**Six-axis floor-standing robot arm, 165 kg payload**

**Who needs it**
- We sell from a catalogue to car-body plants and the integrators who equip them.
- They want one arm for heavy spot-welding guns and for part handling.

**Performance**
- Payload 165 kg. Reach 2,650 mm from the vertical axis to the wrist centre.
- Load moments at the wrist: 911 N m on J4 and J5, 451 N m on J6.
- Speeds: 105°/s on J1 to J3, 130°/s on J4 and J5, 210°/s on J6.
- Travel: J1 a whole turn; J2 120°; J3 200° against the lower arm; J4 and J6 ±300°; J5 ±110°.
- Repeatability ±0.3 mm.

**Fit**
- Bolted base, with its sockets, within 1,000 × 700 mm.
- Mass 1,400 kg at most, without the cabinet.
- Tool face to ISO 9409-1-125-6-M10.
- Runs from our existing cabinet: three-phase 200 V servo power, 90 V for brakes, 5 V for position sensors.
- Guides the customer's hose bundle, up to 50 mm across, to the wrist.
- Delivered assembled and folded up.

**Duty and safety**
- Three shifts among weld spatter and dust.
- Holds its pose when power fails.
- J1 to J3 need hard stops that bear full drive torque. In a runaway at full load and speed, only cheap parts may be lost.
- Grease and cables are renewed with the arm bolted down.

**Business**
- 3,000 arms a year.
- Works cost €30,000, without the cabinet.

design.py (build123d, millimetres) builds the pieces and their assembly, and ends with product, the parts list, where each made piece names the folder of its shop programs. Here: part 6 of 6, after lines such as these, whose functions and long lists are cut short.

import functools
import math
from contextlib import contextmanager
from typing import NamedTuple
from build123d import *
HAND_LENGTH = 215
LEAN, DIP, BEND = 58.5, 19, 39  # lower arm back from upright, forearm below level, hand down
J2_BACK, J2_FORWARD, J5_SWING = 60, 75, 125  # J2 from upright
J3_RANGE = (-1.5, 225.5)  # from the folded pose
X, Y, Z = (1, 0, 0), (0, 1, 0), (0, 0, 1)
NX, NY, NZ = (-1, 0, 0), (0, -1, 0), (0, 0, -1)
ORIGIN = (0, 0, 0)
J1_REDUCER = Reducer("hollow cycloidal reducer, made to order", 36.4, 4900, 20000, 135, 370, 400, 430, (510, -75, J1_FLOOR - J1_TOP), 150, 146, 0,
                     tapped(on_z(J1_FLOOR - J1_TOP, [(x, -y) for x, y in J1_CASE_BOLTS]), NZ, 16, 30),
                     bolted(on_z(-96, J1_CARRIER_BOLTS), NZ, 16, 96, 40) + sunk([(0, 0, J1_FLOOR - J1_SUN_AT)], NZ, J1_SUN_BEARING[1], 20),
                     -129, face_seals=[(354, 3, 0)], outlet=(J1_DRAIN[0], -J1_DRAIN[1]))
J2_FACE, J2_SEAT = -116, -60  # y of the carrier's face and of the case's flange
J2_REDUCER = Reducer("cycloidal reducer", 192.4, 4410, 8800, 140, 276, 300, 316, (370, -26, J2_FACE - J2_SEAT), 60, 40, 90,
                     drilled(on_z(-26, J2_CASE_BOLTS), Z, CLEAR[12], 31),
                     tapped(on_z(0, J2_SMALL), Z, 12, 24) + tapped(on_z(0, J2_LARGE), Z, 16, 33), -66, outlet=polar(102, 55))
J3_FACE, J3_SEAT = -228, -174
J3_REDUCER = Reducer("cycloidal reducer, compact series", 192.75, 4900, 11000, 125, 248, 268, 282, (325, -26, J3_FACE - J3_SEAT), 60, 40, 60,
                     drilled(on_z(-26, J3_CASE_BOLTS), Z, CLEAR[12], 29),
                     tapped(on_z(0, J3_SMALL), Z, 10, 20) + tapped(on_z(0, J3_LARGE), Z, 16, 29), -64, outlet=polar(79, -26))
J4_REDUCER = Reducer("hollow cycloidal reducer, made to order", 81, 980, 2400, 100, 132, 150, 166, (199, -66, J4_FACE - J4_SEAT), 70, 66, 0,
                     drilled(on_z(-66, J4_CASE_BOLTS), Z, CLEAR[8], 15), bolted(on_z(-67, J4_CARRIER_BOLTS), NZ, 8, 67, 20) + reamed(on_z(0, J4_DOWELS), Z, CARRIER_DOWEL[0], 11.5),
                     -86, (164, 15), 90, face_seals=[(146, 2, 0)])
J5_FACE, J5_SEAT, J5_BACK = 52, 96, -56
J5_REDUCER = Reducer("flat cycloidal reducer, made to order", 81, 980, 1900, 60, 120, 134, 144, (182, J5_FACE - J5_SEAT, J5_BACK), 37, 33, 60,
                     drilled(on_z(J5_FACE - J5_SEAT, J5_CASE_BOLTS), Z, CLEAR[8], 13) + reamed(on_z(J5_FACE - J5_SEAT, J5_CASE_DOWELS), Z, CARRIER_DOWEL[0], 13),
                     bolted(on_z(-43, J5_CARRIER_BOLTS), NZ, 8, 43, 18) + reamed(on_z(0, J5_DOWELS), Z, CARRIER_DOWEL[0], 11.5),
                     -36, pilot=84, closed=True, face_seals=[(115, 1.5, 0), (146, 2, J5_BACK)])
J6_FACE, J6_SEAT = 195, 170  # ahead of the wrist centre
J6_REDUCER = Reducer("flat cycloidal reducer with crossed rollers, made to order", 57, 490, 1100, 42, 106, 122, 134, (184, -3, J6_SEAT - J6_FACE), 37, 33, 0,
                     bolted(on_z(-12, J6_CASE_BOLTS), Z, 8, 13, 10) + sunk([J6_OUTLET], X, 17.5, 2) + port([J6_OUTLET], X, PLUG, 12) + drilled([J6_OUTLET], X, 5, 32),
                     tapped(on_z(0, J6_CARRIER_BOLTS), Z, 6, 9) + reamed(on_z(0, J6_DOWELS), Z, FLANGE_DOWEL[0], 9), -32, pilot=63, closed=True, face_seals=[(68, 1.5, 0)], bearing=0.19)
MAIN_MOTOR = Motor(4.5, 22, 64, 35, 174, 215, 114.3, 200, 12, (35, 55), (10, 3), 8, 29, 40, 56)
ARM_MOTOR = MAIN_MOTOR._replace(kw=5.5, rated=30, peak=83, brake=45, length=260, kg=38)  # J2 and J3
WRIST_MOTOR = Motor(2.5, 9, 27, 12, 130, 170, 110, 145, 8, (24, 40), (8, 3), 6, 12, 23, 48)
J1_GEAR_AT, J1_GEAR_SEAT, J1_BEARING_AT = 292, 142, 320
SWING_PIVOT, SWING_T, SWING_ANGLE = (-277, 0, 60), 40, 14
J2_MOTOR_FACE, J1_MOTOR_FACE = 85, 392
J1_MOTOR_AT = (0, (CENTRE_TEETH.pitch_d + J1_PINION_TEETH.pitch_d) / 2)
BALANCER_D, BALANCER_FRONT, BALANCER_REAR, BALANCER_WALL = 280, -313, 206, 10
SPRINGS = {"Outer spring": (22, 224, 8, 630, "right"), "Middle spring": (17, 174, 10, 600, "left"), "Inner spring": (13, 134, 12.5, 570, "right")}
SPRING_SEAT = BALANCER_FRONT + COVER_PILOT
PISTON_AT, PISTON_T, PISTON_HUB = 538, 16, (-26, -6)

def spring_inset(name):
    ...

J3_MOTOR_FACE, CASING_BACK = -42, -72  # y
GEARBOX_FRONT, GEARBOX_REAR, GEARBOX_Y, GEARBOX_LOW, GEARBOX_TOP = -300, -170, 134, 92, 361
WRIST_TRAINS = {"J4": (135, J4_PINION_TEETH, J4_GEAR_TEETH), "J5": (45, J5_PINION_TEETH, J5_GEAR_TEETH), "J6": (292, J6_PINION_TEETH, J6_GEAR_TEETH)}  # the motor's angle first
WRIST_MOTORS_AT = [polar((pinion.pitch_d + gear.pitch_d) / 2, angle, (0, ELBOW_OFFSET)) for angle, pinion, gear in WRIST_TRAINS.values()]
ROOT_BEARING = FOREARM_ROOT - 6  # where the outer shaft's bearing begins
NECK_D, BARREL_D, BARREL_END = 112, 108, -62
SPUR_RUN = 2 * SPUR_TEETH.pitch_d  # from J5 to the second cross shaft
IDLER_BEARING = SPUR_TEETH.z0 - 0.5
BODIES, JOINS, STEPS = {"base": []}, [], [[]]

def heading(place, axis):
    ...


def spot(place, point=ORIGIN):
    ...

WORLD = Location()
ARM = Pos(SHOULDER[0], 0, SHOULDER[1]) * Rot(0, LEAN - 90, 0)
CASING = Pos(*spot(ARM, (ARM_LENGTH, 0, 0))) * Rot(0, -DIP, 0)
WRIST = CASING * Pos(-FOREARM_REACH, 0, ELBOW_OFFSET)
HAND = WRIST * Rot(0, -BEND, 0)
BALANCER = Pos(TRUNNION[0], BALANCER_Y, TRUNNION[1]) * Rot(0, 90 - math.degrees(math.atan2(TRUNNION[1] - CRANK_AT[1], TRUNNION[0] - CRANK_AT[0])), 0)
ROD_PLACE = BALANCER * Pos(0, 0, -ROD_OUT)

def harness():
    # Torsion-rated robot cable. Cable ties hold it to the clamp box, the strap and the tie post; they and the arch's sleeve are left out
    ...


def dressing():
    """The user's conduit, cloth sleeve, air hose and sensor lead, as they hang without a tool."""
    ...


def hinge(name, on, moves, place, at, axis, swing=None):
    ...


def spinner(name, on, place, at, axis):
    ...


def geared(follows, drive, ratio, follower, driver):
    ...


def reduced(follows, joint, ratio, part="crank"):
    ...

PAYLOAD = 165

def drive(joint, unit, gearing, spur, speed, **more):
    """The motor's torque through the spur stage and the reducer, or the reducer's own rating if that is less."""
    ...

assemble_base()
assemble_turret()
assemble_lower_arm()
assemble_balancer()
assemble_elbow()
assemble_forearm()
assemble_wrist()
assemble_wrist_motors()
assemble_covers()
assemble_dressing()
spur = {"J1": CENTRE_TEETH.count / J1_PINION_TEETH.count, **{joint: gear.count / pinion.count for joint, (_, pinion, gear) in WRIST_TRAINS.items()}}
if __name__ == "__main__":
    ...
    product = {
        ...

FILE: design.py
        "joints": [
            hinge("J1", "base", "turret", WORLD, (0, 0, 220), Z, [-180, 180]),
            hinge("J2", "turret", "lower arm", ARM, (0, J2_SEAT, 0), NY, [LEAN - J2_BACK, LEAN + J2_FORWARD]),  # just past each end it strikes a crush block on the ring
            hinge("J3", "lower arm", "forearm", CASING, (0, J3_SEAT, 0), Y, list(J3_RANGE)),  # just past each end a lug of the casing strikes a crush block on the lower arm
            hinge("J4", "forearm", "wrist", WRIST, (200, 0, 0), X, [-360, 360]),
            hinge("J5", "wrist", "fork", WRIST, ORIGIN, Y, [BEND - J5_SWING, BEND + J5_SWING]),
            hinge("J6", "fork", "flange", HAND, (-J6_SEAT, 0, 0), NX, [-360, 360]),
            hinge("trunnion", "turret", "balancer", BALANCER, ORIGIN, Y, [-1, 45]),
            {**hinge("swing stop", "base", "swing stop", WORLD, SWING_PIVOT, X, [0, 2 * SWING_ANGLE]), "holds_by": "load"},  # the turret's finger tips it over, and J1 stops just past its range
            {"name": "rod", "type": "slide", "on": "balancer", "moves": "rod", "at": spot(BALANCER, (0, 0, BALANCER_FRONT)), "axis": heading(BALANCER, NZ), "range": [-141, 82]},
            spinner("J1 sun", "turret", WORLD, (0, 0, J1_BEARING_AT), Z),
            spinner("J1 rotor", "turret", WORLD, (*J1_MOTOR_AT, J1_MOTOR_FACE), Z),
            spinner("J2 rotor", "turret", ARM, (0, J2_MOTOR_FACE, 0), NY),
            spinner("J3 rotor", "forearm", CASING, (0, J3_MOTOR_FACE, 0), Y),
            *[spinner(f"{joint} rotor", "forearm", CASING, (GEARBOX_REAR, *at), X) for joint, at in zip(("J4", "J5", "J6"), WRIST_MOTORS_AT)],
            *[spinner(f"{joint} shaft", "forearm", WRIST, (ROOT_BEARING, 0, 0), X) for joint in ("J4", "J5", "J6")],
            spinner("J5 sun", "wrist", WRIST, (0, J5_SEAT, 0), Y),
            spinner("first cross shaft", "fork", HAND, (0, BARREL_END, 0), NY),
            spinner("idler", "fork", HAND, (-SPUR_RUN / 2, -IDLER_BEARING, 0), NY),
            spinner("second cross shaft", "fork", HAND, (-SPUR_RUN, BARREL_END, 0), NY),
            spinner("J6 sun", "fork", HAND, (-J6_SEAT, 0, 0), NX),
        ],
        "loops": [{"between": ["rod", "lower arm"], "at": spot(ROD_PLACE), "axis": Y}],
        "stops": [{"joint": "swing stop", "at": k * 2 * SWING_ANGLE, "between": ["Swing stop-1", f"Stop buffer-{k + 1}"]} for k in (0, 1)],
        "couples": [  # the J5 shaft also turns with J4, and the J6 shaft with J4 and J5; a couple follows one joint only
            reduced("J1 sun", "J1", J1_REDUCER.ratio),
            geared("J1 rotor", "J1 sun", -spur["J1"], "J1 pinion-1", "Centre gear-1"),
            reduced("J2 rotor", "J2", J2_REDUCER.ratio),
            reduced("J3 rotor", "J3", J3_REDUCER.ratio),
            reduced("J4 shaft", "J4", J4_REDUCER.ratio),
            reduced("J5 sun", "J5", J5_REDUCER.ratio, "case"),
            geared("J5 shaft", "J5 sun", -1, "J5 drive bevel-1", "J5 bevel-1"),
            reduced("J6 sun", "J6", J6_REDUCER.ratio),
            geared("second cross shaft", "J6 sun", -1, "Cross shaft-2", "J6 bevel-1"),
            geared("idler", "second cross shaft", -1, "Idler gear-1", "Wrist gear-2"),
            geared("first cross shaft", "idler", -1, "Wrist gear-1", "Idler gear-1"),
            geared("J6 shaft", "first cross shaft", -1, "J6 drive bevel-1", "Cross shaft-1"),
            *[geared(f"{joint} rotor", f"{joint} shaft", -spur[joint], f"{joint} pinion-1", f"{joint} gear-1") for joint in WRIST_TRAINS],
        ],
        "drives": [drive("J1", MAIN_MOTOR, J1_REDUCER, spur["J1"], 105),
                   drive("J2", ARM_MOTOR, J2_REDUCER, 1, 105),  # with the full load the balancer takes 5800 of 8600 N m at full stretch, and leaves 3900 at most at any lean
                   drive("J3", ARM_MOTOR, J3_REDUCER, 1, 105),
                   drive("J4", WRIST_MOTOR, J4_REDUCER, spur["J4"], 130),
                   drive("J5", WRIST_MOTOR, J5_REDUCER, spur["J5"], 130, **{"with": "J4"}),
                   drive("J6", WRIST_MOTOR, J6_REDUCER, spur["J6"], 210, **{"with": "J5"})],  # and with J4 too
        "tools": [{"on": "Tool flange-1", "at": spot(HAND, (-HAND_LENGTH, 0, 0)), "payload_kg": PAYLOAD}],
        "carries": [{"on": ["Tool flange-1"], "newtons": round(9.81 * PAYLOAD)}],
        "springs": [{"copy": f"{name}-1", "from": ["balancer", spot(BALANCER, (0, 0, SPRING_SEAT + spring_inset(name)))], "to": ["rod", spot(ROD_PLACE, (0, 0, PISTON_AT - spring_inset(name)))]} for name in SPRINGS],
        "cables": harness() + dressing(),
        "order": STEPS[0],
        "show": [{"move": {"J2": 58, "J3": 75}, "seconds": 1.3},
                 {"move": {"J1": -70, "J2": 100, "J3": 100, "J5": -20}, "seconds": 1.2},
                 {"move": {"J1": 0, "J2": 70, "J3": 105, "J4": 90, "J5": 100, "J6": 180}, "seconds": 1.2},
                 {"move": {"J1": 70, "J2": 95, "J3": 120, "J4": 0, "J5": 10, "J6": -90}, "seconds": 1.3},
                 {"move": {"J1": 0, "J2": 0, "J3": 0, "J4": 0, "J5": 0, "J6": 0}, "seconds": 1.6}],
        "stands": False,
        "mounted": ["Base-1"],
        "spec": {"grams": 1210000,
                 "volts": 200, "mates": [["Tool flange-1", "PCD 125"]],
                 "loads": [{"joint": joint, "newton_metres": moment} for joint, moment in (("J4", 911), ("J5", 911), ("J6", 451))]},
    }
